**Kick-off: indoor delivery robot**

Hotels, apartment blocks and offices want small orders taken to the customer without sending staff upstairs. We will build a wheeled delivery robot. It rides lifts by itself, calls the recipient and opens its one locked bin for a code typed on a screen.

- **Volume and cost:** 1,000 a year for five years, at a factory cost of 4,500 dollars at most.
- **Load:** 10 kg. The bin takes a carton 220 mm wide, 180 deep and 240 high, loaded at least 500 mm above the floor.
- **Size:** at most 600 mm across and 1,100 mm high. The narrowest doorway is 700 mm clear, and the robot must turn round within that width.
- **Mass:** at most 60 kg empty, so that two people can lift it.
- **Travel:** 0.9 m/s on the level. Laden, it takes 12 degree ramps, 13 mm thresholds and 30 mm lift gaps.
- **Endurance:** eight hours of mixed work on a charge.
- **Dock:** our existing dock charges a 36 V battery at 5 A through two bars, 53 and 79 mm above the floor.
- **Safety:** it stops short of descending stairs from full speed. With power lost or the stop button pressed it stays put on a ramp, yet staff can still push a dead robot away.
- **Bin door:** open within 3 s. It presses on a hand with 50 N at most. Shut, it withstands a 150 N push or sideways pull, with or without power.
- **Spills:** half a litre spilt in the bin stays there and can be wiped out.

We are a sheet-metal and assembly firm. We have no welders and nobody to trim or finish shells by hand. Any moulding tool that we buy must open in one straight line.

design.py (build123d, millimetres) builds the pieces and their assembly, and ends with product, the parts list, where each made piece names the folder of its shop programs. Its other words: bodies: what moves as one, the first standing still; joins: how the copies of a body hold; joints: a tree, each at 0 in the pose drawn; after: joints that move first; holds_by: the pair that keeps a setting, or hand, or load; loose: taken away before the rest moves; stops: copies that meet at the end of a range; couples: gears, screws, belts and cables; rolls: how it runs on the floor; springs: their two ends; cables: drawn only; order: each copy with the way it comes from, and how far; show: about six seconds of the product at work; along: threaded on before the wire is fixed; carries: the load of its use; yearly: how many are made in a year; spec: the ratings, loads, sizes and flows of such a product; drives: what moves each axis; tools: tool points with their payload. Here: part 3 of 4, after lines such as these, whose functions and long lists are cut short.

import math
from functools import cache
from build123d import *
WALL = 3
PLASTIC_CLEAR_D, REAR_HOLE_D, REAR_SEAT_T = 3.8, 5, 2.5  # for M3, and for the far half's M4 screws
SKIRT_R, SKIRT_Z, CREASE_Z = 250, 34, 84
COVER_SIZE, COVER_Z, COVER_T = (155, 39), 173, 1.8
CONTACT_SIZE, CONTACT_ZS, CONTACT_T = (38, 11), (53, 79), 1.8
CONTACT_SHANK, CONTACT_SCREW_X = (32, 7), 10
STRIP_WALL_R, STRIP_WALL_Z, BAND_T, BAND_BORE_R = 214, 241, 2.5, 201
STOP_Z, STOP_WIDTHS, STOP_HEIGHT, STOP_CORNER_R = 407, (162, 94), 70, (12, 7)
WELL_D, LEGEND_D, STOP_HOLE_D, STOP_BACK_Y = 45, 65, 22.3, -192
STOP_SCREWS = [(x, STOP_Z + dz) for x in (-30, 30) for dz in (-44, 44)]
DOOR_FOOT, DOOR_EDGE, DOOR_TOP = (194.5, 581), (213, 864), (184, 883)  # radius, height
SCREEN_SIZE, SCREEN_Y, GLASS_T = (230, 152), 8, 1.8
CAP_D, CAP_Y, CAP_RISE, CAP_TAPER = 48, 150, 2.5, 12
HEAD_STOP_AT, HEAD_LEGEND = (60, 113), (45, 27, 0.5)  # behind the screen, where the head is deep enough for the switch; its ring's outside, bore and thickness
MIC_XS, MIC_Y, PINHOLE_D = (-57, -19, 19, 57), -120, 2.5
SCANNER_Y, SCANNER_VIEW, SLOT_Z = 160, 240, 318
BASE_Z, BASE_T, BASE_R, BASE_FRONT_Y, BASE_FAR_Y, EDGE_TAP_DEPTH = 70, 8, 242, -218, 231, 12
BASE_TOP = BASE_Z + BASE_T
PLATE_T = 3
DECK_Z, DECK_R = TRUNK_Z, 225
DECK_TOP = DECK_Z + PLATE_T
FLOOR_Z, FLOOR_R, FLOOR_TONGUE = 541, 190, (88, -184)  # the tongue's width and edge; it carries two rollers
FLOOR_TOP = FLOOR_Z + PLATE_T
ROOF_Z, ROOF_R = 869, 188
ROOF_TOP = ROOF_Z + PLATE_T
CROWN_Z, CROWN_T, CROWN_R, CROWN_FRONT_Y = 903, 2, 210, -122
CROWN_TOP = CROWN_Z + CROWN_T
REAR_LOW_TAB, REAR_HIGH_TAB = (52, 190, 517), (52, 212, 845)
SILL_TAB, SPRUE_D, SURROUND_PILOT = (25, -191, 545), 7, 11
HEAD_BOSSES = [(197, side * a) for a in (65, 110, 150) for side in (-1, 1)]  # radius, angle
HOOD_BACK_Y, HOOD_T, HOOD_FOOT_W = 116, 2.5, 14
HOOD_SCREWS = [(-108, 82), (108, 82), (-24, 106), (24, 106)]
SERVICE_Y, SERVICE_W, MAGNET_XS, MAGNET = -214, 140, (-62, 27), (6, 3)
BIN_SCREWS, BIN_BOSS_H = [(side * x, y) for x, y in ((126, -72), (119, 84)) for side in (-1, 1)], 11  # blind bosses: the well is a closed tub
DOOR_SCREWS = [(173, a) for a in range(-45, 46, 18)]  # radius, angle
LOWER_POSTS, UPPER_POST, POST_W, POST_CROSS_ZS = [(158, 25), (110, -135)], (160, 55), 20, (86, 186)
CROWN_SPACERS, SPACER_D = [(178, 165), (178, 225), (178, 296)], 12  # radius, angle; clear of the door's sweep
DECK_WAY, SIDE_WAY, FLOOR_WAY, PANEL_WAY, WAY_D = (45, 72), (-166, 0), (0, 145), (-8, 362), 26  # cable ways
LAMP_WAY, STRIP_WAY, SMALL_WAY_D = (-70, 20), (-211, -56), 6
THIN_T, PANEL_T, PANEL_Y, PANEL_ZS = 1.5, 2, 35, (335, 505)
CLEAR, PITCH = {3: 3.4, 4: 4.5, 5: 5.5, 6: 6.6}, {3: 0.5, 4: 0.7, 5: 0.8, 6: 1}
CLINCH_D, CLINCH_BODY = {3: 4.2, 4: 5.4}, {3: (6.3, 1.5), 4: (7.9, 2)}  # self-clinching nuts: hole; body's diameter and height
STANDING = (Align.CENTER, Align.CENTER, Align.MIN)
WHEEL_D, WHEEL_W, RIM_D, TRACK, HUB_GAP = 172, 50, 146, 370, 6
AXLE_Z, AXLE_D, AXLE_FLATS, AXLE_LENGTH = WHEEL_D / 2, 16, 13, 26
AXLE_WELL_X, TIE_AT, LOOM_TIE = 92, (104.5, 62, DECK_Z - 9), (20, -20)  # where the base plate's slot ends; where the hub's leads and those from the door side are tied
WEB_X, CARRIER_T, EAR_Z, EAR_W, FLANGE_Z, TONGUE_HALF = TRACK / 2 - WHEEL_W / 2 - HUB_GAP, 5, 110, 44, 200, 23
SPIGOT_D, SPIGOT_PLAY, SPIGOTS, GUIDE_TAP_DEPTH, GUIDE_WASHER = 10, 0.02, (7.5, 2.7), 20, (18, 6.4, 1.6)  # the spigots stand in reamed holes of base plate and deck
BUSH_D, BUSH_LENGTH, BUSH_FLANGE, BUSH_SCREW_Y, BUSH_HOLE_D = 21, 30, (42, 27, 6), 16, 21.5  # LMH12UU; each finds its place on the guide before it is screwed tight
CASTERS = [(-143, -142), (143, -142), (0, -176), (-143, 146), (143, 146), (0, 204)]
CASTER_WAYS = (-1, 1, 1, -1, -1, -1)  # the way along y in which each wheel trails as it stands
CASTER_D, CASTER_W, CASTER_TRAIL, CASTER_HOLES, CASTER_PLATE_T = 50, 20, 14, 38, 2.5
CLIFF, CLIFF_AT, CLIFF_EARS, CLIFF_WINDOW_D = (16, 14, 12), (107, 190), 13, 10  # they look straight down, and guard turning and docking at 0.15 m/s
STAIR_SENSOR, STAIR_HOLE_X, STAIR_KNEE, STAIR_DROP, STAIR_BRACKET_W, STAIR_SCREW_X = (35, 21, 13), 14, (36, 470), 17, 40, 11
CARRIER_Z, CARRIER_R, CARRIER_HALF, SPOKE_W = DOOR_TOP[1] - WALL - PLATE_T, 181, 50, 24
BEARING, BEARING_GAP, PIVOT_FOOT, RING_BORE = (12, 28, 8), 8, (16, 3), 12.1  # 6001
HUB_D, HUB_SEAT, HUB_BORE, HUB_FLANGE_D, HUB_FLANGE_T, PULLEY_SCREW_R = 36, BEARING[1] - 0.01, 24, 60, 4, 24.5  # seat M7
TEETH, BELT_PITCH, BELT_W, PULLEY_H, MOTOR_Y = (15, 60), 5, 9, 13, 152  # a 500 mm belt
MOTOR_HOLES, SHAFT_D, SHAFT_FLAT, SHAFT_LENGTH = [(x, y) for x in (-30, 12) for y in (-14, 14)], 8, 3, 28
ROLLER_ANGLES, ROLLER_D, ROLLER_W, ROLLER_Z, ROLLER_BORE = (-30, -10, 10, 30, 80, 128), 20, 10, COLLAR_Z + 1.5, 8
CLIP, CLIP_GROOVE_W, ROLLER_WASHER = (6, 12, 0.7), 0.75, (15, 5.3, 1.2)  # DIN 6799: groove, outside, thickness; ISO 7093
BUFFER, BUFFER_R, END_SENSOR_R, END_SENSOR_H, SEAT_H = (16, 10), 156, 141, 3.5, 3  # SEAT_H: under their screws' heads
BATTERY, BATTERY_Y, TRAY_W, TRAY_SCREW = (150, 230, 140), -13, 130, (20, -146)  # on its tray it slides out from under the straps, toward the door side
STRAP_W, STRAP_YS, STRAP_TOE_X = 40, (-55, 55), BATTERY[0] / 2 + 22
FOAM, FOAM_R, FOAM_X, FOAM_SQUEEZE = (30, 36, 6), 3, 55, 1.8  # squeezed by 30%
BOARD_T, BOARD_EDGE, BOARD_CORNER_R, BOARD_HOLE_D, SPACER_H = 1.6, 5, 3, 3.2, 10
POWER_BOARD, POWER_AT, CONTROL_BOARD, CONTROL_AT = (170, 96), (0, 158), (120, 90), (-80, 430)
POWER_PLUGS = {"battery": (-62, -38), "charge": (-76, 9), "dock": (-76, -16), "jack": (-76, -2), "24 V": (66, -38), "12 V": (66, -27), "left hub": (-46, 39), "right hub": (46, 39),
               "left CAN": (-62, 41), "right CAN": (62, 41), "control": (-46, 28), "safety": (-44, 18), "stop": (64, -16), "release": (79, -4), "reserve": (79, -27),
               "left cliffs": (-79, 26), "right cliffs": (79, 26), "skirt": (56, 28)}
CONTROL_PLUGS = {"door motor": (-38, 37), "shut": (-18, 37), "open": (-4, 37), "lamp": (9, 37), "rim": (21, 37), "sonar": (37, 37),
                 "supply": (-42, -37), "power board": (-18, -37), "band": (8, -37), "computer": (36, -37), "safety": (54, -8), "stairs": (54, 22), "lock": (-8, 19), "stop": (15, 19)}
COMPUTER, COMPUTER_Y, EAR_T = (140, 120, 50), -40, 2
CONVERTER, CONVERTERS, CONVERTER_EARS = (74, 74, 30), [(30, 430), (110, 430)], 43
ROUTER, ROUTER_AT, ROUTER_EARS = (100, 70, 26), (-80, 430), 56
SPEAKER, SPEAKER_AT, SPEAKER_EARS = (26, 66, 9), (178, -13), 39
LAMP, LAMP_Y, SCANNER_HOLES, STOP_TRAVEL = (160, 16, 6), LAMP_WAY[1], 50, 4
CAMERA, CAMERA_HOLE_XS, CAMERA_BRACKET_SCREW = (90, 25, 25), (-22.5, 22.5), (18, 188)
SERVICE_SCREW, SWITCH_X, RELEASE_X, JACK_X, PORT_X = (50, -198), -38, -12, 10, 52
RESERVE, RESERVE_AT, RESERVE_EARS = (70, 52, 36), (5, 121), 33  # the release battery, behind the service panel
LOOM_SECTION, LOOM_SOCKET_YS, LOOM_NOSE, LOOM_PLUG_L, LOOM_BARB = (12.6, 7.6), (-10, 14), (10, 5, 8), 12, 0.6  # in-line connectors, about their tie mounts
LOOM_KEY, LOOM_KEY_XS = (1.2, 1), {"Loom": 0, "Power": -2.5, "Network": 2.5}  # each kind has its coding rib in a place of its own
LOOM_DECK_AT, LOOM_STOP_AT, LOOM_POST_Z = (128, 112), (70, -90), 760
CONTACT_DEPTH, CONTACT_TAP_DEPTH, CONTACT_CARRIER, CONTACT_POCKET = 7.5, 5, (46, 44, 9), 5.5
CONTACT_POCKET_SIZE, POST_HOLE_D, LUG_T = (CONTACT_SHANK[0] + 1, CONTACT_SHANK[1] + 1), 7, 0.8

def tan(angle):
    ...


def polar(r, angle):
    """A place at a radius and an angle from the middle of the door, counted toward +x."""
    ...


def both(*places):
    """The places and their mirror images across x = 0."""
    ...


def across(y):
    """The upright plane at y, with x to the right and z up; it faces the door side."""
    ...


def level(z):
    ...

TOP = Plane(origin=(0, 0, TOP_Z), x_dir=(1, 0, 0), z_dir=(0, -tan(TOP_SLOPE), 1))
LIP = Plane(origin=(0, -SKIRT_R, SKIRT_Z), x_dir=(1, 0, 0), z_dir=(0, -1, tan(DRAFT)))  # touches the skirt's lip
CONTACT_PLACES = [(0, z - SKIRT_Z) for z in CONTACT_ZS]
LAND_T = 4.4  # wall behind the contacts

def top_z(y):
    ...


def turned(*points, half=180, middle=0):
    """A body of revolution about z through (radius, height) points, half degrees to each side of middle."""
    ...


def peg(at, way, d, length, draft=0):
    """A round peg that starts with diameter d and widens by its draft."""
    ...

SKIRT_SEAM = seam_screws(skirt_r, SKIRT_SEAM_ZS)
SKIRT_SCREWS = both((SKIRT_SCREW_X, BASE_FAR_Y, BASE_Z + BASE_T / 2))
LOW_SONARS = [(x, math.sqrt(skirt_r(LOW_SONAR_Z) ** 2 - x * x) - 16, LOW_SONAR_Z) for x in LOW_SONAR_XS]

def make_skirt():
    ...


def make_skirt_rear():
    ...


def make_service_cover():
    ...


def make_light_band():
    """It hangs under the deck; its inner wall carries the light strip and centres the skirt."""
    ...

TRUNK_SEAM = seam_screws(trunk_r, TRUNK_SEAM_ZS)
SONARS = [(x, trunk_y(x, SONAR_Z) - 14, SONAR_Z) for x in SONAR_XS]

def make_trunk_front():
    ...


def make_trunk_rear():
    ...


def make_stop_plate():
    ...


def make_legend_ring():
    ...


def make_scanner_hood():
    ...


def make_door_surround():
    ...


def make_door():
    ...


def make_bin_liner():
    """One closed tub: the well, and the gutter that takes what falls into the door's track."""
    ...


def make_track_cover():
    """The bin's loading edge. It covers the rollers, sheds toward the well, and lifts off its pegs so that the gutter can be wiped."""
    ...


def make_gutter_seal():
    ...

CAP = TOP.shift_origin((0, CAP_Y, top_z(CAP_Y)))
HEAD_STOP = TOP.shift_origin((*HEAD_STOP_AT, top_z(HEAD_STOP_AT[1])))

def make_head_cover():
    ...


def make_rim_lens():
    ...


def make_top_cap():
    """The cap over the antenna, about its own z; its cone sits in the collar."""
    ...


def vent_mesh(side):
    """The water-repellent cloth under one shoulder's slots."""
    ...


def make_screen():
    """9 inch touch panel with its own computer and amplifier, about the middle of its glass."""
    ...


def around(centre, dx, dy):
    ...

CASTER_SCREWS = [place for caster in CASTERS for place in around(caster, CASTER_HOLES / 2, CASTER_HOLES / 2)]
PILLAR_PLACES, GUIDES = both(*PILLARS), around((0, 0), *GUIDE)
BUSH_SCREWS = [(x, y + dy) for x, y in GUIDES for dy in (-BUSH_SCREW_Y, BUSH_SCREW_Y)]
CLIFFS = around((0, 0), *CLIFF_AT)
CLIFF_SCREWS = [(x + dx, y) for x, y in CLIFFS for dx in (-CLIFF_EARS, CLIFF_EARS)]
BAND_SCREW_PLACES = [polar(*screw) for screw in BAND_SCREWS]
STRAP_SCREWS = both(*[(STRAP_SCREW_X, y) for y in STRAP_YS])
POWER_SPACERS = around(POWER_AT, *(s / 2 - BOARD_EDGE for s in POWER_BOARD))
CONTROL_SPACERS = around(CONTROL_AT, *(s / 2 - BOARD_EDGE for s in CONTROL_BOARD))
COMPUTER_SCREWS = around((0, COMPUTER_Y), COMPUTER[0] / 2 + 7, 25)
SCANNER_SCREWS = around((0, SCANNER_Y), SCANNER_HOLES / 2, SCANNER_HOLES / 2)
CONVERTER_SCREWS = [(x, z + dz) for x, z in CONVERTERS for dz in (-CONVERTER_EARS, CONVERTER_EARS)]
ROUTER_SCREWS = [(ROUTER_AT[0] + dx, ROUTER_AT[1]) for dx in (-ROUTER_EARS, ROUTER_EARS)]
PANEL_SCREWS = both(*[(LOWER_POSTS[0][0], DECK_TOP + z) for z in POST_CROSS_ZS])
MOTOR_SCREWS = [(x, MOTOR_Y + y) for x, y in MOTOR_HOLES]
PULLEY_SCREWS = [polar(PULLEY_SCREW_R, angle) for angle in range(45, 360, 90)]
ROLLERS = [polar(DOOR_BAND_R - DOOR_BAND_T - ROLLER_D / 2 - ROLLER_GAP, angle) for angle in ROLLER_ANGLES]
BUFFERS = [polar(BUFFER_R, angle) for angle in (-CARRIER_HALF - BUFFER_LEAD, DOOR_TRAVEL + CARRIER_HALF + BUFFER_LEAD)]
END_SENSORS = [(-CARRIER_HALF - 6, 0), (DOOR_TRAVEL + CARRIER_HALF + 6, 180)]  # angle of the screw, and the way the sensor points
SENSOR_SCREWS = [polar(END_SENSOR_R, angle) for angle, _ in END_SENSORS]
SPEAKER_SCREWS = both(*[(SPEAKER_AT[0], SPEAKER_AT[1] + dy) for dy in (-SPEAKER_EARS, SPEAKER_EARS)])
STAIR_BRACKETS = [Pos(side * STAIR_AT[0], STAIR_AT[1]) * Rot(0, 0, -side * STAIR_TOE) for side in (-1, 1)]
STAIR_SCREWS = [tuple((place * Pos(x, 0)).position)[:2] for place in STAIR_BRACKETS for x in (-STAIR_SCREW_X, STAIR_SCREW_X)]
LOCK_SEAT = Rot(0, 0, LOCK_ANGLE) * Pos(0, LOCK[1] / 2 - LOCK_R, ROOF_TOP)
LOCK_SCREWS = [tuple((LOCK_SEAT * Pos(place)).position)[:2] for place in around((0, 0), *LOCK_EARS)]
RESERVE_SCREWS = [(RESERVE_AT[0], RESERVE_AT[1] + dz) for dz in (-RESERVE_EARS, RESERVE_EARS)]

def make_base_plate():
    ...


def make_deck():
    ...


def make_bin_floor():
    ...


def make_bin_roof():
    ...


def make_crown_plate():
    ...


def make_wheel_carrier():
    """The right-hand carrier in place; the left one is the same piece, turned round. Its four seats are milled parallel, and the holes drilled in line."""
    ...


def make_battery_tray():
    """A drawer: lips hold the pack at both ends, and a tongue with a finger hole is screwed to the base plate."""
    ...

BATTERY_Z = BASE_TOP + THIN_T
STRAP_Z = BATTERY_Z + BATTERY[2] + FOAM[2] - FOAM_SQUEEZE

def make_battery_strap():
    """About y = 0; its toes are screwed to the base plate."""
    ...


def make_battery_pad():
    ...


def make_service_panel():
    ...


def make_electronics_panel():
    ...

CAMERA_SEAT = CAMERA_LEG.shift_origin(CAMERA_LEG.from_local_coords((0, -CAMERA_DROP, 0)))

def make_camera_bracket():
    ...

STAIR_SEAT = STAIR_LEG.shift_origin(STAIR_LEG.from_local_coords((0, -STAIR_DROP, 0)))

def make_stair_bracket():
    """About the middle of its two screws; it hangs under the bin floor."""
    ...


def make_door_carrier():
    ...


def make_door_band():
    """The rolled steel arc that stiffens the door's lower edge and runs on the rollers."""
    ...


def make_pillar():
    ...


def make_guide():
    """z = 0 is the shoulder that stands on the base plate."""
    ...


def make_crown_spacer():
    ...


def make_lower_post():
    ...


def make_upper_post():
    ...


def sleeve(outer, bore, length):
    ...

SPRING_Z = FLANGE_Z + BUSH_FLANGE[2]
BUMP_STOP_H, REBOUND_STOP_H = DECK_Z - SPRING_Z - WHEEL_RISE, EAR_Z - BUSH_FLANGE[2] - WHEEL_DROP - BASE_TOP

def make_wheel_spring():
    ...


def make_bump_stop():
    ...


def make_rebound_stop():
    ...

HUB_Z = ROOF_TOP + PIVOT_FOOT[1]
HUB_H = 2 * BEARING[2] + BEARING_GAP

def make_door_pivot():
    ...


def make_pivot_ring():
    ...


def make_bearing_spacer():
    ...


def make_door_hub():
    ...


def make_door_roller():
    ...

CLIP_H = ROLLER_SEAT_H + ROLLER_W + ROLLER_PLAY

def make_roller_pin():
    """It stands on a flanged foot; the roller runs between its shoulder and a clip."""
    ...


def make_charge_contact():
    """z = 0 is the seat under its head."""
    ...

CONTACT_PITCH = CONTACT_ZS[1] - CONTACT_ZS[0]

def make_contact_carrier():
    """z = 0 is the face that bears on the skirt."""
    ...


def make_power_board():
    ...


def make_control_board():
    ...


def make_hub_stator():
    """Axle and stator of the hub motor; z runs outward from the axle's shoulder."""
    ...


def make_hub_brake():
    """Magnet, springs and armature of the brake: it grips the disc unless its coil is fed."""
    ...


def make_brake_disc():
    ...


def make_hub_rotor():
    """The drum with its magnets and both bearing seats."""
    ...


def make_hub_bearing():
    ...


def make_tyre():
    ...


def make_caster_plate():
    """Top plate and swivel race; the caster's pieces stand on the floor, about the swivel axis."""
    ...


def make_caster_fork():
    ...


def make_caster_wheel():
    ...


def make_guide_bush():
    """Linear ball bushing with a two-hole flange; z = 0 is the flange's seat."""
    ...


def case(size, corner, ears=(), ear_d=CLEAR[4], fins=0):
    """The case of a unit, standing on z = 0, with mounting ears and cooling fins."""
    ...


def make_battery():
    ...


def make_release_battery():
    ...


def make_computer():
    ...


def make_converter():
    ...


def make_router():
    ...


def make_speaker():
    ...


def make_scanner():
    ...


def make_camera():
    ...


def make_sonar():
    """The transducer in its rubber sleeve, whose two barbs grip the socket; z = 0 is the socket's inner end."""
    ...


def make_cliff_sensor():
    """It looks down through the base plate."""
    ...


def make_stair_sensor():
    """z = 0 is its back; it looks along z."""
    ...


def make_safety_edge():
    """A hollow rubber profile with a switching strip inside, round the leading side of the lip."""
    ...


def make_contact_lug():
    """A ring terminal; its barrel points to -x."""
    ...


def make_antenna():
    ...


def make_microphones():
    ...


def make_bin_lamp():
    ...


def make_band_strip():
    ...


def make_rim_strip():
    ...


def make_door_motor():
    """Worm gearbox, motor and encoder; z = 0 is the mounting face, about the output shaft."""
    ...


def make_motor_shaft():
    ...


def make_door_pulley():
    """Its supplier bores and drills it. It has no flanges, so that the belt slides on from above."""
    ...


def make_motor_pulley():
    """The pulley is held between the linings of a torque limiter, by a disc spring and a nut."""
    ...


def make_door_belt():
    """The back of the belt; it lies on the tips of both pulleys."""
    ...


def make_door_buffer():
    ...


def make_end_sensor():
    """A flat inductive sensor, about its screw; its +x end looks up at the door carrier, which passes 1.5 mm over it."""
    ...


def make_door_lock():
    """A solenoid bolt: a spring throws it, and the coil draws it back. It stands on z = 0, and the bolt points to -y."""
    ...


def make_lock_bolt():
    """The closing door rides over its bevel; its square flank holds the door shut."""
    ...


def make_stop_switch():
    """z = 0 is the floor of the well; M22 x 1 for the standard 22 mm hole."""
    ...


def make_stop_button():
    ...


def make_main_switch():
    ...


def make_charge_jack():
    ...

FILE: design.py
def make_service_port():
    with BuildPart() as port:
        Box(17, 19, 1.5, align=STANDING)
        Box(14.7, 16.2, 24, align=(Align.CENTER, Align.CENTER, Align.MAX))
        with BuildSketch(Plane.YZ):  # its latch and its lug
            for side in (-1, 1):
                Polygon(*[(side * y, z) for y, z in ((8, -THIN_T - 0.1), (8.8, -THIN_T - 0.1), (8, -8))[::-side]], align=None)
        extrude(amount=4, both=True)
        Box(11.8, 8, 24, mode=Mode.SUBTRACT)
    return port.part


def make_grommet(t):
    """For a plate of thickness t that lies on z = 0."""
    r = WAY_D / 2
    return turned((r - 2, -2), (r + 2, -2), (r + 2, 0), (r, 0), (r, t), (r + 2, t), (r + 2, t + 2), (r - 2, t + 2))


def make_cable_bush():
    """A rubber bush that is pushed into a small hole; z = 0 is the seat of its flange."""
    r = SMALL_WAY_D / 2 + 0.1
    return turned((r - 1.3, -PLATE_T), (r, -PLATE_T), (r, 0), (r + 1, 0), (r + 1, 1.5), (r - 1.3, 1.5))


TIE_H = DECK_Z - TIE_AT[2]


def make_tie_mount():
    """An adhesive base with its cable tie; z = 0 is the face that sticks."""
    with BuildPart() as mount:
        add(case((19, 19, 4.5), 2))
        with BuildSketch(Plane.XZ):
            with Locations((0, TIE_H)):
                RectangleRounded(15, 10, 3)
                RectangleRounded(*LOOM_SECTION, 1.8, mode=Mode.SUBTRACT)
        extrude(amount=1.8, both=True)
    return mount.part


def loom_housing(start, length, size):
    """A length of a connector's housing along y, in line with its tie."""
    with BuildPart() as housing:
        with BuildSketch(across(start)):
            with Locations((0, TIE_H)):
                RectangleRounded(*size, 1.8)
        extrude(amount=-length)
    return housing.part


def loom_key(kind, play=0):
    """The coding rib on the floor of a socket's mouth; with play, the groove that it runs in."""
    with BuildPart() as key:
        with BuildSketch(across(LOOM_SOCKET_YS[1])):
            with Locations((LOOM_KEY_XS[kind], TIE_H - LOOM_NOSE[1] / 2)):
                Rectangle(LOOM_KEY[0] + 2 * play, 2 * (LOOM_KEY[1] + play))
        extrude(amount=LOOM_NOSE[2])
    return key.part


def make_loom_socket(kind):
    """The frame's half of an in-line connector; its mouth looks to +y."""
    (back, mouth), (w, h, deep), top = LOOM_SOCKET_YS, LOOM_NOSE, TIE_H + LOOM_SECTION[1] / 2
    with BuildPart() as socket:
        add(loom_housing(back, mouth - back, LOOM_SECTION))
        add(loom_housing(mouth - deep, deep, (w + 0.1, h + 0.1)), mode=Mode.SUBTRACT)
        add(loom_key(kind))
        with BuildSketch(Plane.YZ):  # the catch
            Polygon((mouth - 5, top), (mouth - 2, top), (mouth - 5, top + LOOM_BARB + 0.1), align=None)
        extrude(amount=2, both=True)
    return socket.part


def make_loom_plug(kind):
    """The shell's half, with its latch."""
    mouth, (w, h, deep), top = LOOM_SOCKET_YS[1], LOOM_NOSE, TIE_H + LOOM_SECTION[1] / 2
    under, end = top + LOOM_BARB + 0.3, mouth + LOOM_PLUG_L
    with BuildPart() as plug:
        add([loom_housing(mouth, LOOM_PLUG_L, LOOM_SECTION), loom_housing(mouth - deep + 0.5, deep, (w, h))])
        add(loom_key(kind, 0.1), mode=Mode.SUBTRACT)
        with BuildSketch(Plane.YZ):
            Polygon((end - 3, top), (end - 1, top), (end - 1, under + 1), (mouth - 8, under + 1), (mouth - 8, under), (mouth - 6, top + 0.1), (mouth - 5.1, top + 0.1),
                    (mouth - 5.1, under), (end - 3, under), align=None)
        extrude(amount=2, both=True)
    return plug.part


# ======== Standard parts ========

def button_screw(d, length):
    """ISO 7380."""
    head, high = {3: (5.7, 1.65), 4: (7.6, 2.2), 5: (9.5, 2.75), 6: (10.5, 3.3)}[d]
    with BuildPart() as screw:
        add(turned((0, -length), (0.39 * d, -length), (d / 2, -length + 0.12 * d), (d / 2, 0), (head / 2, 0), (head / 2, 0.15 * high), (0.45 * head, 0.4 * high), (0.22 * head, high), (0, high)))
        with BuildSketch(level(high)):
            RegularPolygon(0.3 * d, 6, major_radius=False)
        extrude(amount=-0.6 * high, mode=Mode.SUBTRACT)
    return screw.part


def tapping_screw(length):
    """Pan head, 3.5 mm."""
    with BuildPart() as screw:
        add(turned((0, -length), (0.35, -length), (1.75, 2.8 - length), (1.75, 0), (3.3, 0), (3.3, 1.7), (2.25, 2.9), (0, 2.9)))
        with Locations(Pos(0, 0, 2.9), Pos(0, 0, 2.9) * Rot(0, 0, 90)):
            Box(3.4, 0.8, 3, mode=Mode.SUBTRACT)
    return screw.part


def thin_nut(d, flats, high):
    with BuildPart() as nut:
        with BuildSketch():
            RegularPolygon(flats / 2, 6, major_radius=False)
            Circle(d / 2, mode=Mode.SUBTRACT)
        extrude(amount=high)
    return nut.part


def make_clip():
    """DIN 6799; it is open toward +x."""
    groove, outside, t = CLIP
    with BuildPart() as clip:
        add(sleeve(outside, groove, t))
        Box(outside, 5.2, t, align=(Align.MIN, Align.CENTER, Align.MIN), mode=Mode.SUBTRACT)
    return clip.part


def make_axle_nut():
    """ISO 10511, with a nylon insert."""
    with BuildPart() as nut:
        add(thin_nut(AXLE_D, 24, 14.8))
        add(turned((AXLE_D / 2, 14.8), (11.3, 14.8), (9.6, 19.6), (AXLE_D / 2, 19.6)))
    return nut.part


def hexagon_spacer(stud):
    with BuildPart() as spacer:
        add(thin_nut(3, 5.5, SPACER_H))
        add(peg((0, 0, -stud), (0, 0, 1), 3, stud + 4))
    return spacer.part


def clinch_nut(d):
    shank, (body, high) = CLINCH_D[d] / 2, CLINCH_BODY[d]
    return turned((d / 2, -0.9), (shank, -0.9), (shank, 0), (body / 2, 0), (body / 2, high), (d / 2, high))


def make_inner_ring():
    return sleeve(17.1, BEARING[0], BEARING[2])


def make_outer_ring():
    return sleeve(BEARING[1], 17.2, BEARING[2])


# ======== Places ========

def above(places, z):
    """Parts that stand on z, and screws that go down from it."""
    return [Pos(x, y, z) for x, y in places]


def below(places, z):
    """Parts that hang under z, and screws that go up from it."""
    return [Pos(x, y, z) * Rot(180, 0, 0) for x, y in places]


def before(places, y):
    """Parts on a face at y that looks toward the door side."""
    return [across(y).location * Pos(x, z) for x, z in places]


def behind(places, y):
    """Parts on a face at y that looks toward the far side."""
    return [Plane(origin=(x, y, z), x_dir=(-1, 0, 0), z_dir=(0, 1, 0)).location for x, z in places]


UP, DOWN, FRONT, FAR, LEFT = [0, 0, 1], [0, 0, -1], [0, -1, 0], [0, 1, 0], [-1, 0, 0]
SIDES = [Rot(0, 0, 180), Rot(0, 0, 0)]  # left, right
AXLES = [side * Pos(WEB_X, 0, AXLE_Z) * Rot(0, 90, 0) for side in SIDES]
CASTER_SEATS = [Pos(x, y) * Rot(0, 0, 90 + 90 * way) for (x, y), way in zip(CASTERS, CASTER_WAYS)]
CONTACTS = [LIP.offset(-CONTACT_T).location * Pos(place) for place in CONTACT_PLACES]
CONTACT_SEAT = LIP.offset(-LAND_T).location * Pos(0, sum(CONTACT_ZS) / 2 - SKIRT_Z)
TERMINALS = [contact * Pos(0, 0, -CONTACT_DEPTH) * Rot(180, 0, 0) for contact in CONTACTS]  # the current passes through brass alone
STOP_SEATS = [before([(0, STOP_Z)], STOP_BACK_Y - 2.5)[0], HEAD_STOP.location]  # on the trunk, and on the head
SCREEN_SEAT = TOP.shift_origin((0, SCREEN_Y, top_z(SCREEN_Y)))
PULLEY_Z = CARRIER_Z + PLATE_T + HUB_FLANGE_T
POWER_Z, CONTROL_Y = BASE_TOP + SPACER_H, PANEL_Y + PANEL_T + SPACER_H
SPACER_PLACES = [polar(*spacer) for spacer in CROWN_SPACERS]
SENSOR_SEATS = [Pos(x, y, ROOF_TOP) * Rot(0, 0, angle + way) for (x, y), (angle, way) in zip(SENSOR_SCREWS, END_SENSORS)]
REAR_TABS = both(REAR_LOW_TAB, REAR_HIGH_TAB)
STAIR_SEATS = [place * STAIR_SEAT.location for place in STAIR_BRACKETS]
# The head and each shell unplug from the frame: where the connector is tied, the way that this face looks, and the way to its plug
LOOMS = {name: Plane(origin=at, x_dir=Vector(way).cross(Vector(out)), z_dir=out) for name, (at, out, way) in {
    "dock": ((-LOOM_DECK_AT[0], -LOOM_DECK_AT[1], DECK_Z), DOWN, FRONT), "skirt": ((*LOOM_DECK_AT, DECK_Z), DOWN, FAR), "stop": ((*LOOM_STOP_AT, FLOOR_Z), DOWN, FRONT),
    "sonar": ((-UPPER_POST[0], UPPER_POST[1] + POST_W / 2, LOOM_POST_Z), FAR, DOWN), "head": ((-UPPER_POST[0] - POST_W / 2, UPPER_POST[1], LOOM_POST_Z), LEFT, DOWN),
    "network": ((-UPPER_POST[0] - POST_W / 2, -UPPER_POST[1], LOOM_POST_Z), LEFT, DOWN)}.items()}
LOOM_KINDS = {"Loom": ["skirt", "stop", "sonar"], "Power": ["dock", "head"], "Network": ["network"]}  # no plug fits another socket within its reach
LOOM_SEATS = {kind: [LOOMS[name].location for name in names] for kind, names in LOOM_KINDS.items()}
button_screw, tapping_screw, clinch_nut = cache(button_screw), cache(tapping_screw), cache(clinch_nut)


def copies(places, piece):
    return [place * piece for place in places]


if __name__ == "__main__":
    assembly = Compound(children=[
        make_base_plate(),  # Base plate-1
        *copies(above(CASTERS, 0), make_caster_plate()),  # Caster plate
        *copies(CASTER_SEATS, make_caster_fork()),  # Caster fork
        *copies(CASTER_SEATS, make_caster_wheel()),  # Caster wheel
        *copies(below(CASTER_SCREWS, BASE_Z - CASTER_PLATE_T), button_screw(5, 8)),  # Caster screw
        *copies(above(PILLAR_PLACES, BASE_TOP), make_pillar()),  # Pillar
        *copies(above(GUIDES, BASE_TOP), make_guide()),  # Guide
        *copies(below(PILLAR_PLACES, BASE_Z), button_screw(6, 20)),  # Base screw
        *copies(below(GUIDES, BASE_Z) + above(GUIDES, DECK_TOP), sleeve(*GUIDE_WASHER)),  # Guide washer
        *copies(below(GUIDES, BASE_Z - GUIDE_WASHER[2]) + above(GUIDES, DECK_TOP + GUIDE_WASHER[2]), button_screw(6, 20)),  # Guide screw
        *copies(above(GUIDES, BASE_TOP), make_rebound_stop()),  # Rebound stop
        *copies(SIDES, make_wheel_carrier()),  # Wheel carrier
        *copies(above(GUIDES, FLANGE_Z) + below(GUIDES, EAR_Z), make_guide_bush()),  # Guide bush
        *copies(above(BUSH_SCREWS, SPRING_Z) + below(BUSH_SCREWS, EAR_Z - BUSH_FLANGE[2]), button_screw(4, 10)),  # Bush screw
        *copies(AXLES, make_hub_stator()),  # Hub stator
        *copies(AXLES, make_hub_rotor()),  # Hub rotor
        *copies(AXLES, make_hub_brake()),  # Hub brake
        *copies(AXLES, make_brake_disc()),  # Brake disc
        *copies([axle * Pos(0, 0, HUB_GAP + z) for axle in AXLES for z in (2, WHEEL_W - 11)], make_hub_bearing()),  # Hub bearing
        *copies(AXLES, make_tyre()),  # Tyre
        *copies([axle * Pos(0, 0, -CARRIER_T) * Rot(180, 0, 0) for axle in AXLES], make_axle_nut()),  # Axle nut
        *copies(above(GUIDES, DECK_Z - BUMP_STOP_H), make_bump_stop()),  # Bump stop
        *copies(above(GUIDES, SPRING_Z), make_wheel_spring()),  # Wheel spring
        make_battery_tray(),  # Battery tray-1
        Pos(0, BATTERY_Y, BATTERY_Z) * make_battery(),  # Battery-1
        *copies(below(both(*[(FOAM_X, y) for y in STRAP_YS]), STRAP_Z + FOAM_SQUEEZE / 2), make_battery_pad()),  # Battery pad
        *copies([Pos(0, y) for y in STRAP_YS], make_battery_strap()),  # Battery strap
        *copies(above(STRAP_SCREWS, BATTERY_Z), button_screw(5, 8)),  # Strap screw
        *copies(above(both(TRAY_SCREW), BATTERY_Z), button_screw(5, 8)),  # Tray screw
        *copies(above(CLIFFS, BASE_TOP), make_cliff_sensor()),  # Cliff sensor
        *copies(above(CLIFF_SCREWS, BASE_TOP + EAR_T), button_screw(3, 6)),  # Cliff screw
        *copies(above(POWER_SPACERS, BASE_TOP) + behind(CONTROL_SPACERS, PANEL_Y + PANEL_T), hexagon_spacer(5)),  # Board spacer
        Pos(*POWER_AT, POWER_Z) * make_power_board(),  # Power board-1
        behind([CONTROL_AT], CONTROL_Y)[0] * make_control_board(),  # Control board-1
        *copies(above(POWER_SPACERS, POWER_Z + BOARD_T) + behind(CONTROL_SPACERS, CONTROL_Y + BOARD_T), button_screw(3, 6)),  # Board screw
        make_service_panel(),  # Service panel-1
        before([(SWITCH_X, COVER_Z)], SERVICE_Y)[0] * make_main_switch(),  # Main switch-1
        before([(RELEASE_X, COVER_Z)], SERVICE_Y)[0] * make_main_switch(),  # Release switch-1
        before([(JACK_X, COVER_Z)], SERVICE_Y)[0] * make_charge_jack(),  # Charge jack-1
        behind([(JACK_X, COVER_Z)], SERVICE_Y + THIN_T)[0] * thin_nut(8, 13, 4),  # Jack nut-1
        before([(PORT_X, COVER_Z)], SERVICE_Y)[0] * make_service_port(),  # Service port-1
        behind([RESERVE_AT], SERVICE_Y + THIN_T)[0] * make_release_battery(),  # Release battery-1
        *copies(before(RESERVE_SCREWS, SERVICE_Y), clinch_nut(4)),  # Reserve nut
        *copies(behind(RESERVE_SCREWS, SERVICE_Y + THIN_T + EAR_T), button_screw(4, 6)),  # Reserve screw
        *copies(above(both(SERVICE_SCREW), BASE_TOP + THIN_T), button_screw(4, 6)),  # Service screw
        make_skirt(),  # Skirt-1
        *copies(CONTACTS, make_charge_contact()),  # Charge contact
        CONTACT_SEAT * make_contact_carrier(),  # Contact carrier-1
        *copies([CONTACT_SEAT * place for place in below(around((0, 0), CONTACT_SCREW_X, CONTACT_PITCH / 2), -CONTACT_CARRIER[2])], button_screw(3, 8)),  # Contact screw
        *copies(TERMINALS, hexagon_spacer(4)),  # Terminal post
        *copies([terminal * Pos(0, 0, SPACER_H) for terminal in TERMINALS], make_contact_lug()),  # Contact lug
        *copies([terminal * Pos(0, 0, SPACER_H + LUG_T) for terminal in TERMINALS], button_screw(3, 6)),  # Terminal screw
        make_skirt_rear(),  # Skirt rear-1
        make_safety_edge(),  # Safety edge-1
        *copies(behind(SKIRT_SEAM, REAR_SEAT_T), tapping_screw(13)),  # Skirt screw
        *copies([behind([(x, z)], y + REAR_SEAT_T)[0] for x, y, z in SKIRT_SCREWS], button_screw(4, 12)),  # Lip screw
        make_service_cover(),  # Service cover-1
        *copies(before([(x, COVER_Z) for x in MAGNET_XS], SERVICE_Y), peg((0, 0, 0), (0, 0, 1), *MAGNET)),  # Magnet
        make_band_strip(),  # Band strip-1
        make_light_band(),  # Light band-1
        make_deck(),  # Deck-1
        *copies(below(BAND_SCREW_PLACES, DECK_Z - BAND_T), button_screw(3, 5)),  # Band screw
        *copies(above(PILLAR_PLACES, DECK_TOP), button_screw(6, 16)),  # Deck screw
        *copies(above(both(DECK_WAY), DECK_Z) + above([SIDE_WAY, FLOOR_WAY], FLOOR_Z) + above([SIDE_WAY], ROOF_Z), make_grommet(PLATE_T)),  # Grommet
        behind([PANEL_WAY], PANEL_Y)[0] * make_grommet(PANEL_T),  # Panel grommet-1
        *copies(above([STRIP_WAY], DECK_TOP) + above([LAMP_WAY], ROOF_TOP), make_cable_bush()),  # Cable bush
        *copies(below(both(TIE_AT[:2], LOOM_TIE), DECK_Z) + [loom.location for loom in LOOMS.values()], make_tie_mount()),  # Tie mount
        *copies(LOOM_SEATS["Loom"], make_loom_socket("Loom")),  # Loom socket
        *copies(LOOM_SEATS["Loom"], make_loom_plug("Loom")),  # Loom plug
        *copies(LOOM_SEATS["Power"], make_loom_socket("Power")),  # Power socket
        *copies(LOOM_SEATS["Power"], make_loom_plug("Power")),  # Power plug
        *copies(LOOM_SEATS["Network"], make_loom_socket("Network")),  # Network socket
        *copies(LOOM_SEATS["Network"], make_loom_plug("Network")),  # Network plug
        Pos(0, SCANNER_Y, DECK_TOP) * make_scanner(),  # Scanner-1
        *copies(below(SCANNER_SCREWS, DECK_Z), button_screw(3, 8)),  # Scanner screw
        make_scanner_hood(),  # Scanner hood-1
        *copies(above(HOOD_SCREWS, DECK_TOP + HOOD_T), button_screw(3, 6)),  # Hood screw
        Pos(0, COMPUTER_Y, DECK_TOP) * make_computer(),  # Computer-1
        *copies(above(COMPUTER_SCREWS, DECK_TOP + EAR_T), button_screw(3, 5)),  # Computer screw
        *copies(above(both(*LOWER_POSTS), DECK_TOP), make_lower_post()),  # Lower post
        *copies(below(both(*LOWER_POSTS), DECK_Z) + above(both(*LOWER_POSTS), FLOOR_TOP), button_screw(6, 16)),  # Lower post screw
        make_electronics_panel(),  # Electronics panel-1
        *copies(before(CONVERTER_SCREWS, PANEL_Y) + behind(ROUTER_SCREWS, PANEL_Y + PANEL_T), clinch_nut(4)),  # Unit nut
        *copies(before(CONTROL_SPACERS, PANEL_Y), clinch_nut(3)),  # Board nut
        *copies(behind(PANEL_SCREWS, PANEL_Y + PANEL_T), button_screw(5, 16)),  # Panel screw
        behind(CONVERTERS, PANEL_Y + PANEL_T)[0] * make_converter(),  # Converter 12 V-1
        behind(CONVERTERS, PANEL_Y + PANEL_T)[1] * make_converter(),  # Converter 24 V-1
        before([ROUTER_AT], PANEL_Y)[0] * make_router(),  # Router-1
        *copies(behind(CONVERTER_SCREWS, PANEL_Y + PANEL_T + EAR_T) + before(ROUTER_SCREWS, PANEL_Y - EAR_T), button_screw(4, 6)),  # Unit screw
        make_bin_floor(),  # Bin floor-1
        *copies([before([(x, z)], y - PLATE_T)[0] for x, y, z in REAR_TABS], clinch_nut(4)),  # Clinch nut
        *copies(above(ROLLERS, ROLLER_Z), make_door_roller()),  # Door roller
        *copies(above(ROLLERS, FLOOR_TOP), make_roller_pin()),  # Roller pin
        *copies([place * Rot(0, 0, angle + 90) for place, angle in zip(above(ROLLERS, FLOOR_TOP + CLIP_H), ROLLER_ANGLES)], make_clip()),  # Roller clip
        *copies(below(ROLLERS, FLOOR_Z), sleeve(*ROLLER_WASHER)),  # Roller washer

        *copies(below(ROLLERS, FLOOR_Z - ROLLER_WASHER[2]), button_screw(5, 12)),  # Roller screw
        *copies(STAIR_BRACKETS, make_stair_bracket()),  # Stair bracket
        *copies(STAIR_SEATS, make_stair_sensor()),  # Stair sensor
        *copies([seat * place for seat in STAIR_SEATS for place in below(both((STAIR_HOLE_X, 0)), -PANEL_T)], button_screw(3, 6)),  # Stair screw
        *copies(above(around((0, 0), *UPPER_POST), FLOOR_TOP), make_upper_post()),  # Upper post
        *copies(below(around((0, 0), *UPPER_POST), FLOOR_Z) + above(around((0, 0), *UPPER_POST), ROOF_TOP), button_screw(6, 16)),  # Upper post screw
        make_bin_liner(),  # Bin liner-1
        *copies(below(BIN_SCREWS, FLOOR_Z), tapping_screw(9.5)),  # Liner screw
        make_gutter_seal(),  # Gutter seal-1
        make_track_cover(),  # Track cover-1
        make_bin_roof(),  # Bin roof-1
        below([(0, LAMP_Y)], ROOF_Z)[0] * make_bin_lamp(),  # Bin lamp-1
        Pos(0, 0, ROOF_TOP) * make_door_pivot(),  # Door pivot-1
        *copies(below([(0, 0)], ROOF_Z) + above([(0, 0)], CROWN_TOP), button_screw(6, 12)),  # Pivot screw
        *copies(above(SPACER_PLACES, ROOF_TOP), make_crown_spacer()),  # Crown spacer
        *copies(below(SPACER_PLACES, ROOF_Z) + above(SPACER_PLACES, CROWN_TOP), button_screw(5, 10)),  # Spacer screw
        Pos(0, MOTOR_Y, ROOF_Z) * make_door_motor(),  # Door motor-1
        Pos(0, MOTOR_Y, ROOF_Z) * make_motor_shaft(),  # Motor shaft-1
        *copies(above(MOTOR_SCREWS, ROOF_TOP), button_screw(4, 10)),  # Motor screw
        Pos(0, MOTOR_Y, PULLEY_Z) * make_motor_pulley(),  # Motor pulley-1
        behind([(0, PULLEY_Z - 4)], MOTOR_Y + SHAFT_FLAT + 5)[0] * peg((0, 0, 0), (0, 0, -1), 4, 5),  # Set screw-1
        Pos(0, 0, PULLEY_Z + (PULLEY_H - BELT_W) / 2) * make_door_belt(),  # Door belt-1
        Pos(0, 0, HUB_Z) * make_door_hub(),  # Door hub-1
        *copies([Pos(0, 0, z) for z in (HUB_Z, HUB_Z + HUB_H - BEARING[2])], make_inner_ring()),  # Inner ring
        *copies([Pos(0, 0, z) for z in (HUB_Z, HUB_Z + HUB_H - BEARING[2])], make_outer_ring()),  # Outer ring
        Pos(0, 0, HUB_Z + BEARING[2]) * make_bearing_spacer(),  # Bearing spacer-1
        Pos(0, 0, HUB_Z + HUB_H) * make_pivot_ring(),  # Pivot ring-1
        Pos(0, 0, PULLEY_Z) * make_door_pulley(),  # Door pulley-1
        *copies(above(PULLEY_SCREWS, PULLEY_Z + PULLEY_H), button_screw(3, 20)),  # Pulley screw
        make_door_carrier(),  # Door carrier-1
        make_door(),  # Door-1
        make_door_band(),  # Door band-1
        *copies(above([polar(*screw) for screw in DOOR_SCREWS], DOOR_TOP[1]), button_screw(3, 6)),  # Door screw
        *copies(above(BUFFERS, ROOF_TOP), make_door_buffer()),  # Door buffer
        *copies(above(BUFFERS, ROOF_TOP + SEAT_H), button_screw(3, 6)),  # Buffer screw
        *copies(SENSOR_SEATS, make_end_sensor()),  # End sensor
        *copies(above(SENSOR_SCREWS, ROOF_TOP + SEAT_H), button_screw(3, 6)),  # Sensor screw
        LOCK_SEAT * make_door_lock(),  # Door lock-1
        LOCK_SEAT * make_lock_bolt(),  # Lock bolt-1
        *copies(above(LOCK_SCREWS, ROOF_TOP + EAR_T), button_screw(3, 5)),  # Lock screw
        make_camera_bracket(),  # Camera bracket-1
        *copies(below(both(CAMERA_BRACKET_SCREW), ROOF_Z - PANEL_T) + below(STAIR_SCREWS, FLOOR_Z - PANEL_T), clinch_nut(4)),  # Bracket nut
        *copies(above(both(CAMERA_BRACKET_SCREW), ROOF_TOP) + above(STAIR_SCREWS, FLOOR_TOP), button_screw(4, 8)),  # Bracket screw
        CAMERA_SEAT.location * make_camera(),  # Depth camera-1
        *copies([CAMERA_SEAT.location * place for place in below([(x, 0) for x in CAMERA_HOLE_XS], -PANEL_T)], button_screw(3, 6)),  # Camera screw
        make_crown_plate(),  # Crown plate-1
        *copies(below(SPEAKER_SCREWS, CROWN_Z), clinch_nut(3)),  # Speaker nut
        *copies(above(both(SPEAKER_AT), CROWN_TOP), make_speaker()),  # Speaker
        *copies(above(SPEAKER_SCREWS, CROWN_TOP + EAR_T), button_screw(3, 6)),  # Speaker screw
        Pos(0, CAP_Y, CROWN_TOP) * make_antenna(),  # Antenna-1
        make_trunk_front(),  # Trunk front-1
        *copies(behind(TRUNK_SEAM, REAR_SEAT_T), tapping_screw(13)),  # Trunk screw
        make_stop_plate(),  # Stop plate-1
        *copies(behind(STOP_SCREWS, STOP_BACK_Y), tapping_screw(9.5)),  # Plate screw
        make_legend_ring(),  # Legend ring-1
        *copies(STOP_SEATS, make_stop_switch()),  # Stop switch
        *copies(STOP_SEATS, make_stop_button()),  # Stop button
        *copies([behind([(0, STOP_Z)], STOP_BACK_Y)[0], HEAD_STOP.offset(-WALL).location * Rot(180, 0, 0)], thin_nut(22, 27, 4)),  # Stop nut
        HEAD_STOP.location * sleeve(*HEAD_LEGEND),  # Head legend-1
        make_door_surround(),  # Door surround-1
        *copies([behind([(x, z)], y + WALL)[0] for x, y, z in both(SILL_TAB)], tapping_screw(13)),  # Sill screw
        make_head_cover(),  # Head cover-1
        *copies(below([polar(*boss) for boss in HEAD_BOSSES], CROWN_Z), tapping_screw(9.5)),  # Head screw
        SCREEN_SEAT.location * make_screen(),  # Screen-1
        TOP.shift_origin((0, MIC_Y, top_z(MIC_Y))).offset(-WALL).location * Rot(180, 0, 0) * make_microphones(),  # Microphones-1
        CAP.location * make_top_cap(),  # Top cap-1
        vent_mesh(-1),  # Left vent mesh-1
        vent_mesh(1),  # Right vent mesh-1
        make_rim_lens(),  # Rim lens-1
        make_rim_strip(),  # Rim strip-1
        make_trunk_rear(),  # Trunk rear-1
        *copies([behind([(x, z)], y)[0] for x, y, z in SONARS + LOW_SONARS], make_sonar()),  # Sonar
        *copies([behind([(x, z)], y + REAR_SEAT_T)[0] for x, y, z in REAR_TABS], button_screw(4, 8)),  # Rear screw
    ])


# ======== Product ========

def made(name, material, finish, **more):
    return {name: {"folder": name.lower().replace(" ", "_"), "material": material, "finish": finish, **more}}


def bought(name, what, finish=None, grams=None, **more):
    return {name: {"bought": what, **({"finish": finish, "grams": grams} if finish else {}), **more}}


def thread(d, start, end, male=False, pitch=None):
    return {"male": male, "d": d, "pitch": pitch or PITCH[d], "from": list(start), "to": list(end)}


def n(name, *numbers):
    """Copies by number."""
    return [f"{name}-{k}" for k in numbers]


def every(name, count):
    return n(name, *range(1, count + 1))


def put(copies, way=None, travel=30, **more):
    return {"put": [copies] if isinstance(copies, str) else copies, **({"from": list(way), "travel": travel} if way else {}), **more}


def group(name, *steps):
    return {"group": name, "steps": list(steps)}


def lead(d, *points, finish="black rubber", starts_on="body"):
    """A cable along straight runs between the points, with bends of three and a half diameters or as much as fits."""
    points = [Vector(*p) for p in points]
    ways = [(b - a).normalized() for a, b in zip(points, points[1:])]
    runs = [(b - a).length for a, b in zip(points, points[1:])]
    cuts = [0] + [3.5 * d * tan(a.get_angle(b) / 2) for a, b in zip(ways, ways[1:])] + [0]
    marks = []
    for k, (way, run) in enumerate(zip(ways, runs)):
        share = min(1, run / (cuts[k] + cuts[k + 1] + 1e-9))
        a, b = points[k] + way * cuts[k] * share, points[k + 1] - way * cuts[k + 1] * share
        marks += [(a, way), (b, way)] if (b - a).length > 1 else [(a if k == 0 else b, way)]
    return {"d": d, "finish": finish, "through": [[starts_on if k < 3 else "body", [round(v, 1) for v in p], [round(v, 3) for v in way]] for k, (p, way) in enumerate(marks)]}


def power_plug(name, z):
    """The way down to a plug of the power board, from the height z."""
    x, y = (a + b for a, b in zip(POWER_AT, POWER_PLUGS[name]))
    return (x, y, z), (x, y, POWER_Z + BOARD_T)


def control_plug(name, y=78):
    """The way in to a plug of the control board, from the depth y."""
    x, z = CONTROL_AT[0] - CONTROL_PLUGS[name][0], CONTROL_AT[1] + CONTROL_PLUGS[name][1]
    return (x, y, z), (x, CONTROL_Y + BOARD_T, z)


def computer_socket(x, y=62):
    return (x, y, DECK_TOP + 20), (x, COMPUTER_Y + COMPUTER[1] / 2 - 4, DECK_TOP + 20)


def side_loom(dx, dy, top=890):
    """Down the side of the bin that the door never reaches, and in over the electronics panel."""
    x, y = SIDE_WAY[0] + dx, SIDE_WAY[1] + dy
    return (x, y, top), (x, y, 518), (-128, y, 518)


def down_side(name, dx, dy):
    """From a connector on a post over to the side loom, and down it."""
    socket, above_it = from_socket(name, 22)
    return socket, above_it, *side_loom(dx, dy, above_it[2])


def to_control(name):
    return (control_plug(name)[0][0], 78, 518), *control_plug(name)


def from_socket(name, run=16):
    """The way out of a connector on the frame's side."""
    return [tuple(LOOMS[name].from_local_coords((0, LOOM_SOCKET_YS[0] - back, TIE_H))) for back in (0, run)]


def loop_to_plug(name, start, low, run=16):
    """A service loop: it hangs from start down to the height low, and rises to the connector's plug."""
    near, plug = (tuple(LOOMS[name].from_local_coords((0, LOOM_SOCKET_YS[1] + LOOM_PLUG_L + out, TIE_H))) for out in (run, 0))
    return start, (*start[:2], low), (*near[:2], low), near, plug


def beside(points, shift):
    """The same way for a second wire."""
    return [tuple(Vector(p) + Vector(shift)) for p in points]


def hub_leads(side, name):
    """Out of the axle, up to the deck, and through the tie; the free bow between takes up the springing. The thinner lead carries CAN and the brake."""
    x, (tie_x, tie_y, high) = side * (WEB_X - AXLE_LENGTH), TIE_AT
    return [lead(d, (x, y, AXLE_Z), (side * lane, y, AXLE_Z), (side * lane, y, 135), (side * lane, -50, 200), (side * lane, -10, high), (side * lane, tie_y + 25, high), (side * 70, 135, 225),
                 *power_plug(f"{name} {plug}", 225), starts_on=f"{name} carrier") for d, y, lane, plug in ((6, 2.5, tie_x + 2.5, "hub"), (5, -3.5, tie_x - 3.2, "CAN"))]


def over_battery(x, to_y=105):
    """From the door side, through a tie under the deck, to the far side."""
    return (x, -150, TIE_AT[2]), (x, to_y, TIE_AT[2])


def sonar_back(at):
    return at[0], at[1] - 8, at[2]


def stair_lead(k, side, run=18):
    """The way out of one end of a stair sensor."""
    return [tuple((STAIR_SEATS[k] * Pos(-side * (STAIR_SENSOR[0] / 2 + out), 0, 6)).position) for out in (0, run)]


def cliff_leads(side, name):
    """One side's two cliff sensors share a plug."""
    x, y, top = side * CLIFF_AT[0], CLIFF_AT[1], BASE_TOP + CLIFF[2]
    plug = power_plug(f"{name} cliffs", 125)
    return [lead(3, (x, y, top), (x, y, 125), *plug),
            lead(3, (x, -y, top), (x, -y, 110), (side * 80, -175, 110), (side * 80, -135, 110), (side * 85, -100, 110), (side * 85, 105, 125), *plug)]


def converter_lead(k, dx, top=False):
    """Where a lead leaves the 12 V (0) or 24 V (1) converter."""
    x, z = CONVERTERS[k]
    way = 1 if top else -1
    return (x + dx, 56, z + way * (CONVERTER[1] / 2 + 28)), (x + dx, 56, z + way * CONVERTER[1] / 2)


WHITE, BLUE, BLACK = "#f0f1f4 plastic", "#062c9c paint", "black plastic"
HUB = "servo hub motor 36 V 200 W, 172 mm tyre, 4096-count encoder, CAN driver, spring-applied brake 9 N m 9 W, IP65"
CASTER = "swivel castor, 50 mm polyurethane wheel, 50 x 50 plate with holes at 38 x 38"
GEARMOTOR = "DC gear motor with worm, 24 V 15 W, 50:1, 30 rpm, Hall encoder"
BOLT_LOCK = "solenoid bolt lock 24 V 8 W, spring-thrown bevelled bolt, 8 mm stroke, holds 500 N, with bolt switch"
STOP = "emergency stop button 22 mm, latching, 2 NC contacts"
# The machine screws and the set screw are bought with a thread-locking patch.
SCREWS = {"ISO7380 M3x5": "Computer Band Lock", "ISO7380 M3x6": "Board Camera Speaker Hood Door Buffer Sensor Cliff Terminal Stair", "ISO7380 M3x8": "Contact Scanner", "ISO7380 M3x20": "Pulley",
          "ISO7380 M4x6": "Service Unit Reserve", "ISO7380 M4x8": "Bracket Rear", "ISO7380 M4x10": "Motor Bush", "ISO7380 M4x12": "Lip", "ISO7380 M5x8": "Caster Strap Tray",
          "ISO7380 M5x10": "Spacer", "ISO7380 M5x12": "Roller", "ISO7380 M5x16": "Panel", "ISO7380 M6x12": "Pivot", "ISO7380 M6x16": "Deck Lower_post Upper_post", "ISO7380 M6x20": "Base Guide",
          "TAPPING 3.5x9.5": "Plate Head Liner", "TAPPING 3.5x13": "Skirt Trunk Sill"}
CASTER_NUMBERS, ROLLER_COUNT = range(1, len(CASTERS) + 1), len(ROLLERS)
WHEELS = [("left", 1, -1), ("right", 2, 1)]  # name, copy, side


def bushes(k):
    """The four bushes of a carrier, and their screws: the upper ones, then the lower."""
    return [(n("Guide bush", 2 * k - 1 + 4 * row, 2 * k + 4 * row), n("Bush screw", *range(4 * k - 3 + 8 * row, 4 * k + 1 + 8 * row))) for row in (0, 1)]


def wheel_unit(name, k, side):
    """A hub motor in its carrier, built aside; the bushes are screwed tight on a pair of guides."""
    hub = [f"{part}-{k}" for part in ("Hub stator", "Hub rotor", "Hub brake", "Brake disc", "Tyre")] + n("Hub bearing", 2 * k - 1, 2 * k)
    return group(f"{name} wheel unit", put(f"Wheel carrier-{k}"), *[put(parts, way) for row, way in zip(bushes(k), (UP, DOWN)) for parts in row],
                 put(hub, [side, 0, 0]), put(f"Axle nut-{k}", [-side, 0, 0]))


def stair_unit(k, beam):
    """A stair sensor on its bracket, built aside."""
    return group(f"stair {k}", put(f"Stair bracket-{k}"), put(n("Bracket nut", 2 * k + 1, 2 * k + 2), DOWN, 10), put(f"Stair sensor-{k}", beam), put(n("Stair screw", 2 * k - 1, 2 * k), -beam, 10))


def connector(name, half):
    """The copy that is a loom's socket or plug."""
    return next(f"{kind} {half}-{names.index(name) + 1}" for kind, names in LOOM_KINDS.items() if name in names)


def tied(*names):
    """Connectors' sockets go into their ties."""
    return [put(connector(name, "socket"), LOOMS[name].y_dir, 14) for name in names]


def plugged(name):
    """A plug is brought in clear of what carries its socket, and pushed home."""
    along, out = LOOMS[name].y_dir, LOOMS[name].z_dir
    return put(connector(name, "plug"), path=[list(along * 14), list(out * 45), list(along * 140 if out.Z else out * 90)])


product = {
    "name": "Indoor delivery robot",
    "yearly": 1000,
    "pieces": {
        **made("Skirt", "ABS", WHITE), **made("Skirt rear", "ABS", WHITE), **made("Service cover", "ABS", WHITE), **made("Light band", "PC", "#0a34ff plastic"),
        **made("Trunk front", "ABS", BLUE), **made("Trunk rear", "ABS", BLUE), **made("Stop plate", "ABS", WHITE), **made("Scanner hood", "ABS", BLACK),
        **made("Door surround", "ABS", WHITE), **made("Door", "PC-ABS", WHITE), **made("Bin liner", "ABS", WHITE), **made("Track cover", "ABS", WHITE),
        **made("Head cover", "ABS", WHITE), **made("Rim lens", "PC", "#7cc2ff plastic"), **made("Top cap", "ABS", "#9aa1ae plastic"),
        **made("Base plate", "mild steel S235", "black paint"), **made("Deck", "mild steel S235", "black paint"), **made("Wheel carrier", "mild steel S235", "zinc steel"),
        **made("Door carrier", "mild steel S235", "zinc steel"), **made("Door band", "steel DC01", "zinc steel"), **made("Service panel", "steel DC01", "zinc steel"),
        **made("Battery tray", "steel DC01", "zinc steel"), **made("Battery strap", "steel DC01", "zinc steel"), **made("Battery pad", "foam", "black foam"),
        **made("Bin floor", "aluminium 5052-H32", "aluminium"), **made("Bin roof", "aluminium 5052-H32", "white paint"), **made("Crown plate", "aluminium 5052-H32", "aluminium"),
        **made("Electronics panel", "aluminium 5052-H32", "aluminium"), **made("Camera bracket", "aluminium 5052-H32", "aluminium"), **made("Stair bracket", "aluminium 5052-H32", "aluminium"),
        **made("Lower post", "aluminium 6063-T6", "aluminium"), **made("Upper post", "aluminium 6063-T6", "aluminium"),
        **made("Pillar", "aluminium 6061-T6", "aluminium"), **made("Crown spacer", "aluminium 6061-T6", "aluminium"), **made("Guide", "hardened shaft steel", "steel"),
        **made("Wheel spring", "spring steel", "blackened steel"), **made("Bump stop", "TPU", "#d9a520 plastic"), **made("Rebound stop", "TPU", "#d9a520 plastic"),
        **made("Door pivot", "stainless steel 303", "steel"), **made("Pivot ring", "stainless steel 303", "steel"), **made("Bearing spacer", "stainless steel 303", "steel"),
        **made("Door hub", "aluminium 6061-T6", "aluminium"),
        **made("Door roller", "acetal (POM)", "white plastic"), **made("Roller pin", "stainless steel 303", "steel"),
        **made("Charge contact", "brass C360", "nickel"), **made("Contact carrier", "acetal (POM)", BLACK),
        **made("Power board", "FR4", "green plastic"), **made("Control board", "FR4", "green plastic"),
        **bought("Hub stator", HUB, "steel", 1750, threads=[thread(AXLE_D, (0, 0, 0), (0, 0, -AXLE_LENGTH), True, 1.5)]), **bought("Hub rotor", HUB, "aluminium", 1300),
        **bought("Hub bearing", HUB, "steel", 20), **bought("Tyre", HUB, "dark grey rubber", 410), **bought("Hub brake", HUB, "blackened steel", 615), **bought("Brake disc", HUB, "steel", 70),
        **bought("Caster plate", CASTER, "zinc steel", 85), **bought("Caster fork", CASTER, "zinc steel", 85), **bought("Caster wheel", CASTER, "#77746e plastic", 55),
        **bought("Guide bush", "linear ball bushing LMH12UU, 12 x 21 x 30, with two-hole flange", "steel", 65), **bought("Guide washer", "large washer ISO 7093, 6.4 x 18 x 1.6", "zinc steel", 3),
        **bought("Battery", "LiFePO4 battery pack 36 V 24 Ah with high-side protection board, thermistor, separate charge socket and switch socket", "#1d5fb8 plastic", 7500),
        **bought("Release battery", "primary lithium battery pack 36 V 1.5 Ah, 12 x CR123A with PTC protection, in a case with lead", BLACK, 240),
        **bought("Computer", "fanless industrial computer 12 V 25 W with inertial unit", "dark grey paint", 1400), **bought("Router", "4G and Wi-Fi router 12 V 4 W", "dark grey paint", 320),
        **bought("Converter 12 V", "DC-DC converter 36 V to 12 V 8 A", "aluminium", 300), **bought("Converter 24 V", "DC-DC converter 36 V to 24 V 4 A", "aluminium", 300),
        **bought("Scanner", "laser scanner 5 V 2 W, 25 m, USB", BLACK, 190, threads=[thread(3, (x, y - SCANNER_Y, 0), (x, y - SCANNER_Y, 7)) for x, y in SCANNER_SCREWS]),
        **bought("Depth camera", "stereo depth camera 5 V 3 W, USB", "dark grey paint", 75, threads=[thread(3, (x, 0, 0), (x, 0, 6)) for x in CAMERA_HOLE_XS]),
        **bought("Sonar", "ultrasonic sensor 5 V, RS485, in rubber sleeve", "black rubber", 12), **bought("End sensor", "flat inductive proximity sensor 24 V, NPN open collector, 2.5 mm", BLACK, 8),
        **bought("Stair sensor", "time-of-flight range sensor 5 V, 2 degree beam, 250 Hz, RS485", BLACK, 8, threads=[thread(3, at, (*at[:2], 6)) for at in both((STAIR_HOLE_X, 0, 0))]),
        **bought("Cliff sensor", "infrared time-of-flight cliff sensor 5 V, RS485", BLACK, 6), **bought("Safety edge", "safety edge 25 x 12, EPDM, 8k2 end resistor, adhesive", "dark grey rubber", 140),
        **{name: entry for side in ("Left", "Right") for name, entry in bought(f"{side} vent mesh", "water-repellent acoustic mesh, die-cut, adhesive rim", "#c9cbd0 plastic", 1, flexible=True).items()},
        **bought("Screen", "9 inch touch display 12 V 10 W with computer and audio amplifier", "#0b0b0d plastic", 620), **bought("Speaker", "box speaker 8 ohm 3 W", BLACK, 35),
        **bought("Microphones", "four-microphone array 5 V, adhesive gasket", BLACK, 12), **bought("Antenna", "adhesive puck antenna, 4G and Wi-Fi", BLACK, 40),
        **bought("Band strip", "blue LED strip 24 V 12 W, adhesive", "white plastic", 35, flexible=True), **bought("Rim strip", "blue LED strip 24 V 9 W, adhesive", "white plastic", 26, flexible=True),
        **bought("Bin lamp", "LED light bar 24 V 3 W, adhesive", "white plastic", 25),
        **bought("Door motor", GEARMOTOR, "zinc steel", 360, threads=[thread(4, (x, y, 0), (x, y, -8)) for x, y in MOTOR_HOLES]), **bought("Motor shaft", GEARMOTOR, "steel", 40),
        **bought("Motor pulley", "timing pulley HTD 5M, 15 teeth, bore 8, on a friction torque limiter set to 2 N m", "aluminium", 40, threads=[thread(4, (0, 9, -4), (0, SHAFT_D / 2, -4))]),
        **bought("Door pulley", "timing pulley HTD 5M, 60 teeth, bore 36, no flanges", "aluminium", 205), **bought("Door belt", "timing belt HTD 500-5M-9", "black rubber", 18, flexible=True),
        **bought("Door buffer", "rubber buffer 16 x 10 with steel washer", "black rubber", 3), **bought("Door lock", BOLT_LOCK, "zinc steel", 70), **bought("Lock bolt", BOLT_LOCK, "steel", 16),
        **bought("Roller clip", "DIN6799 6"), **bought("Roller washer", "large washer ISO 7093, 5.3 x 15 x 1.2", "zinc steel", 1.5),
        **bought("Gutter seal", "closed-cell EPDM foam strip 6 x 3, adhesive", "black foam", 1, material="foam"),
        **bought("Loom socket", "in-line connector, 8 ways, 3 mm pitch, 5 A a way, coding A: socket housing with contacts", BLACK, 3),
        **bought("Loom plug", "in-line connector, 8 ways, 3 mm pitch, 5 A a way, coding A: latching plug with contacts", BLACK, 2),
        **bought("Power socket", "in-line connector, 8 ways, 3 mm pitch, 10 A a way, coding B: socket housing with contacts", BLACK, 3),
        **bought("Power plug", "in-line connector, 8 ways, 3 mm pitch, 10 A a way, coding B: latching plug with contacts", BLACK, 2),
        **bought("Network socket", "in-line connector, 8 ways, 3 mm pitch, 5 A a way, coding C: socket housing with contacts", BLACK, 3),
        **bought("Network plug", "in-line connector, 8 ways, 3 mm pitch, 5 A a way, coding C: latching plug with contacts", BLACK, 2),
        **bought("Stop switch", STOP, "chrome", 45, threads=[thread(22, (0, 0, 0), (0, 0, -14), True, 1)]), **bought("Stop button", STOP, "#b3120f plastic", 6),
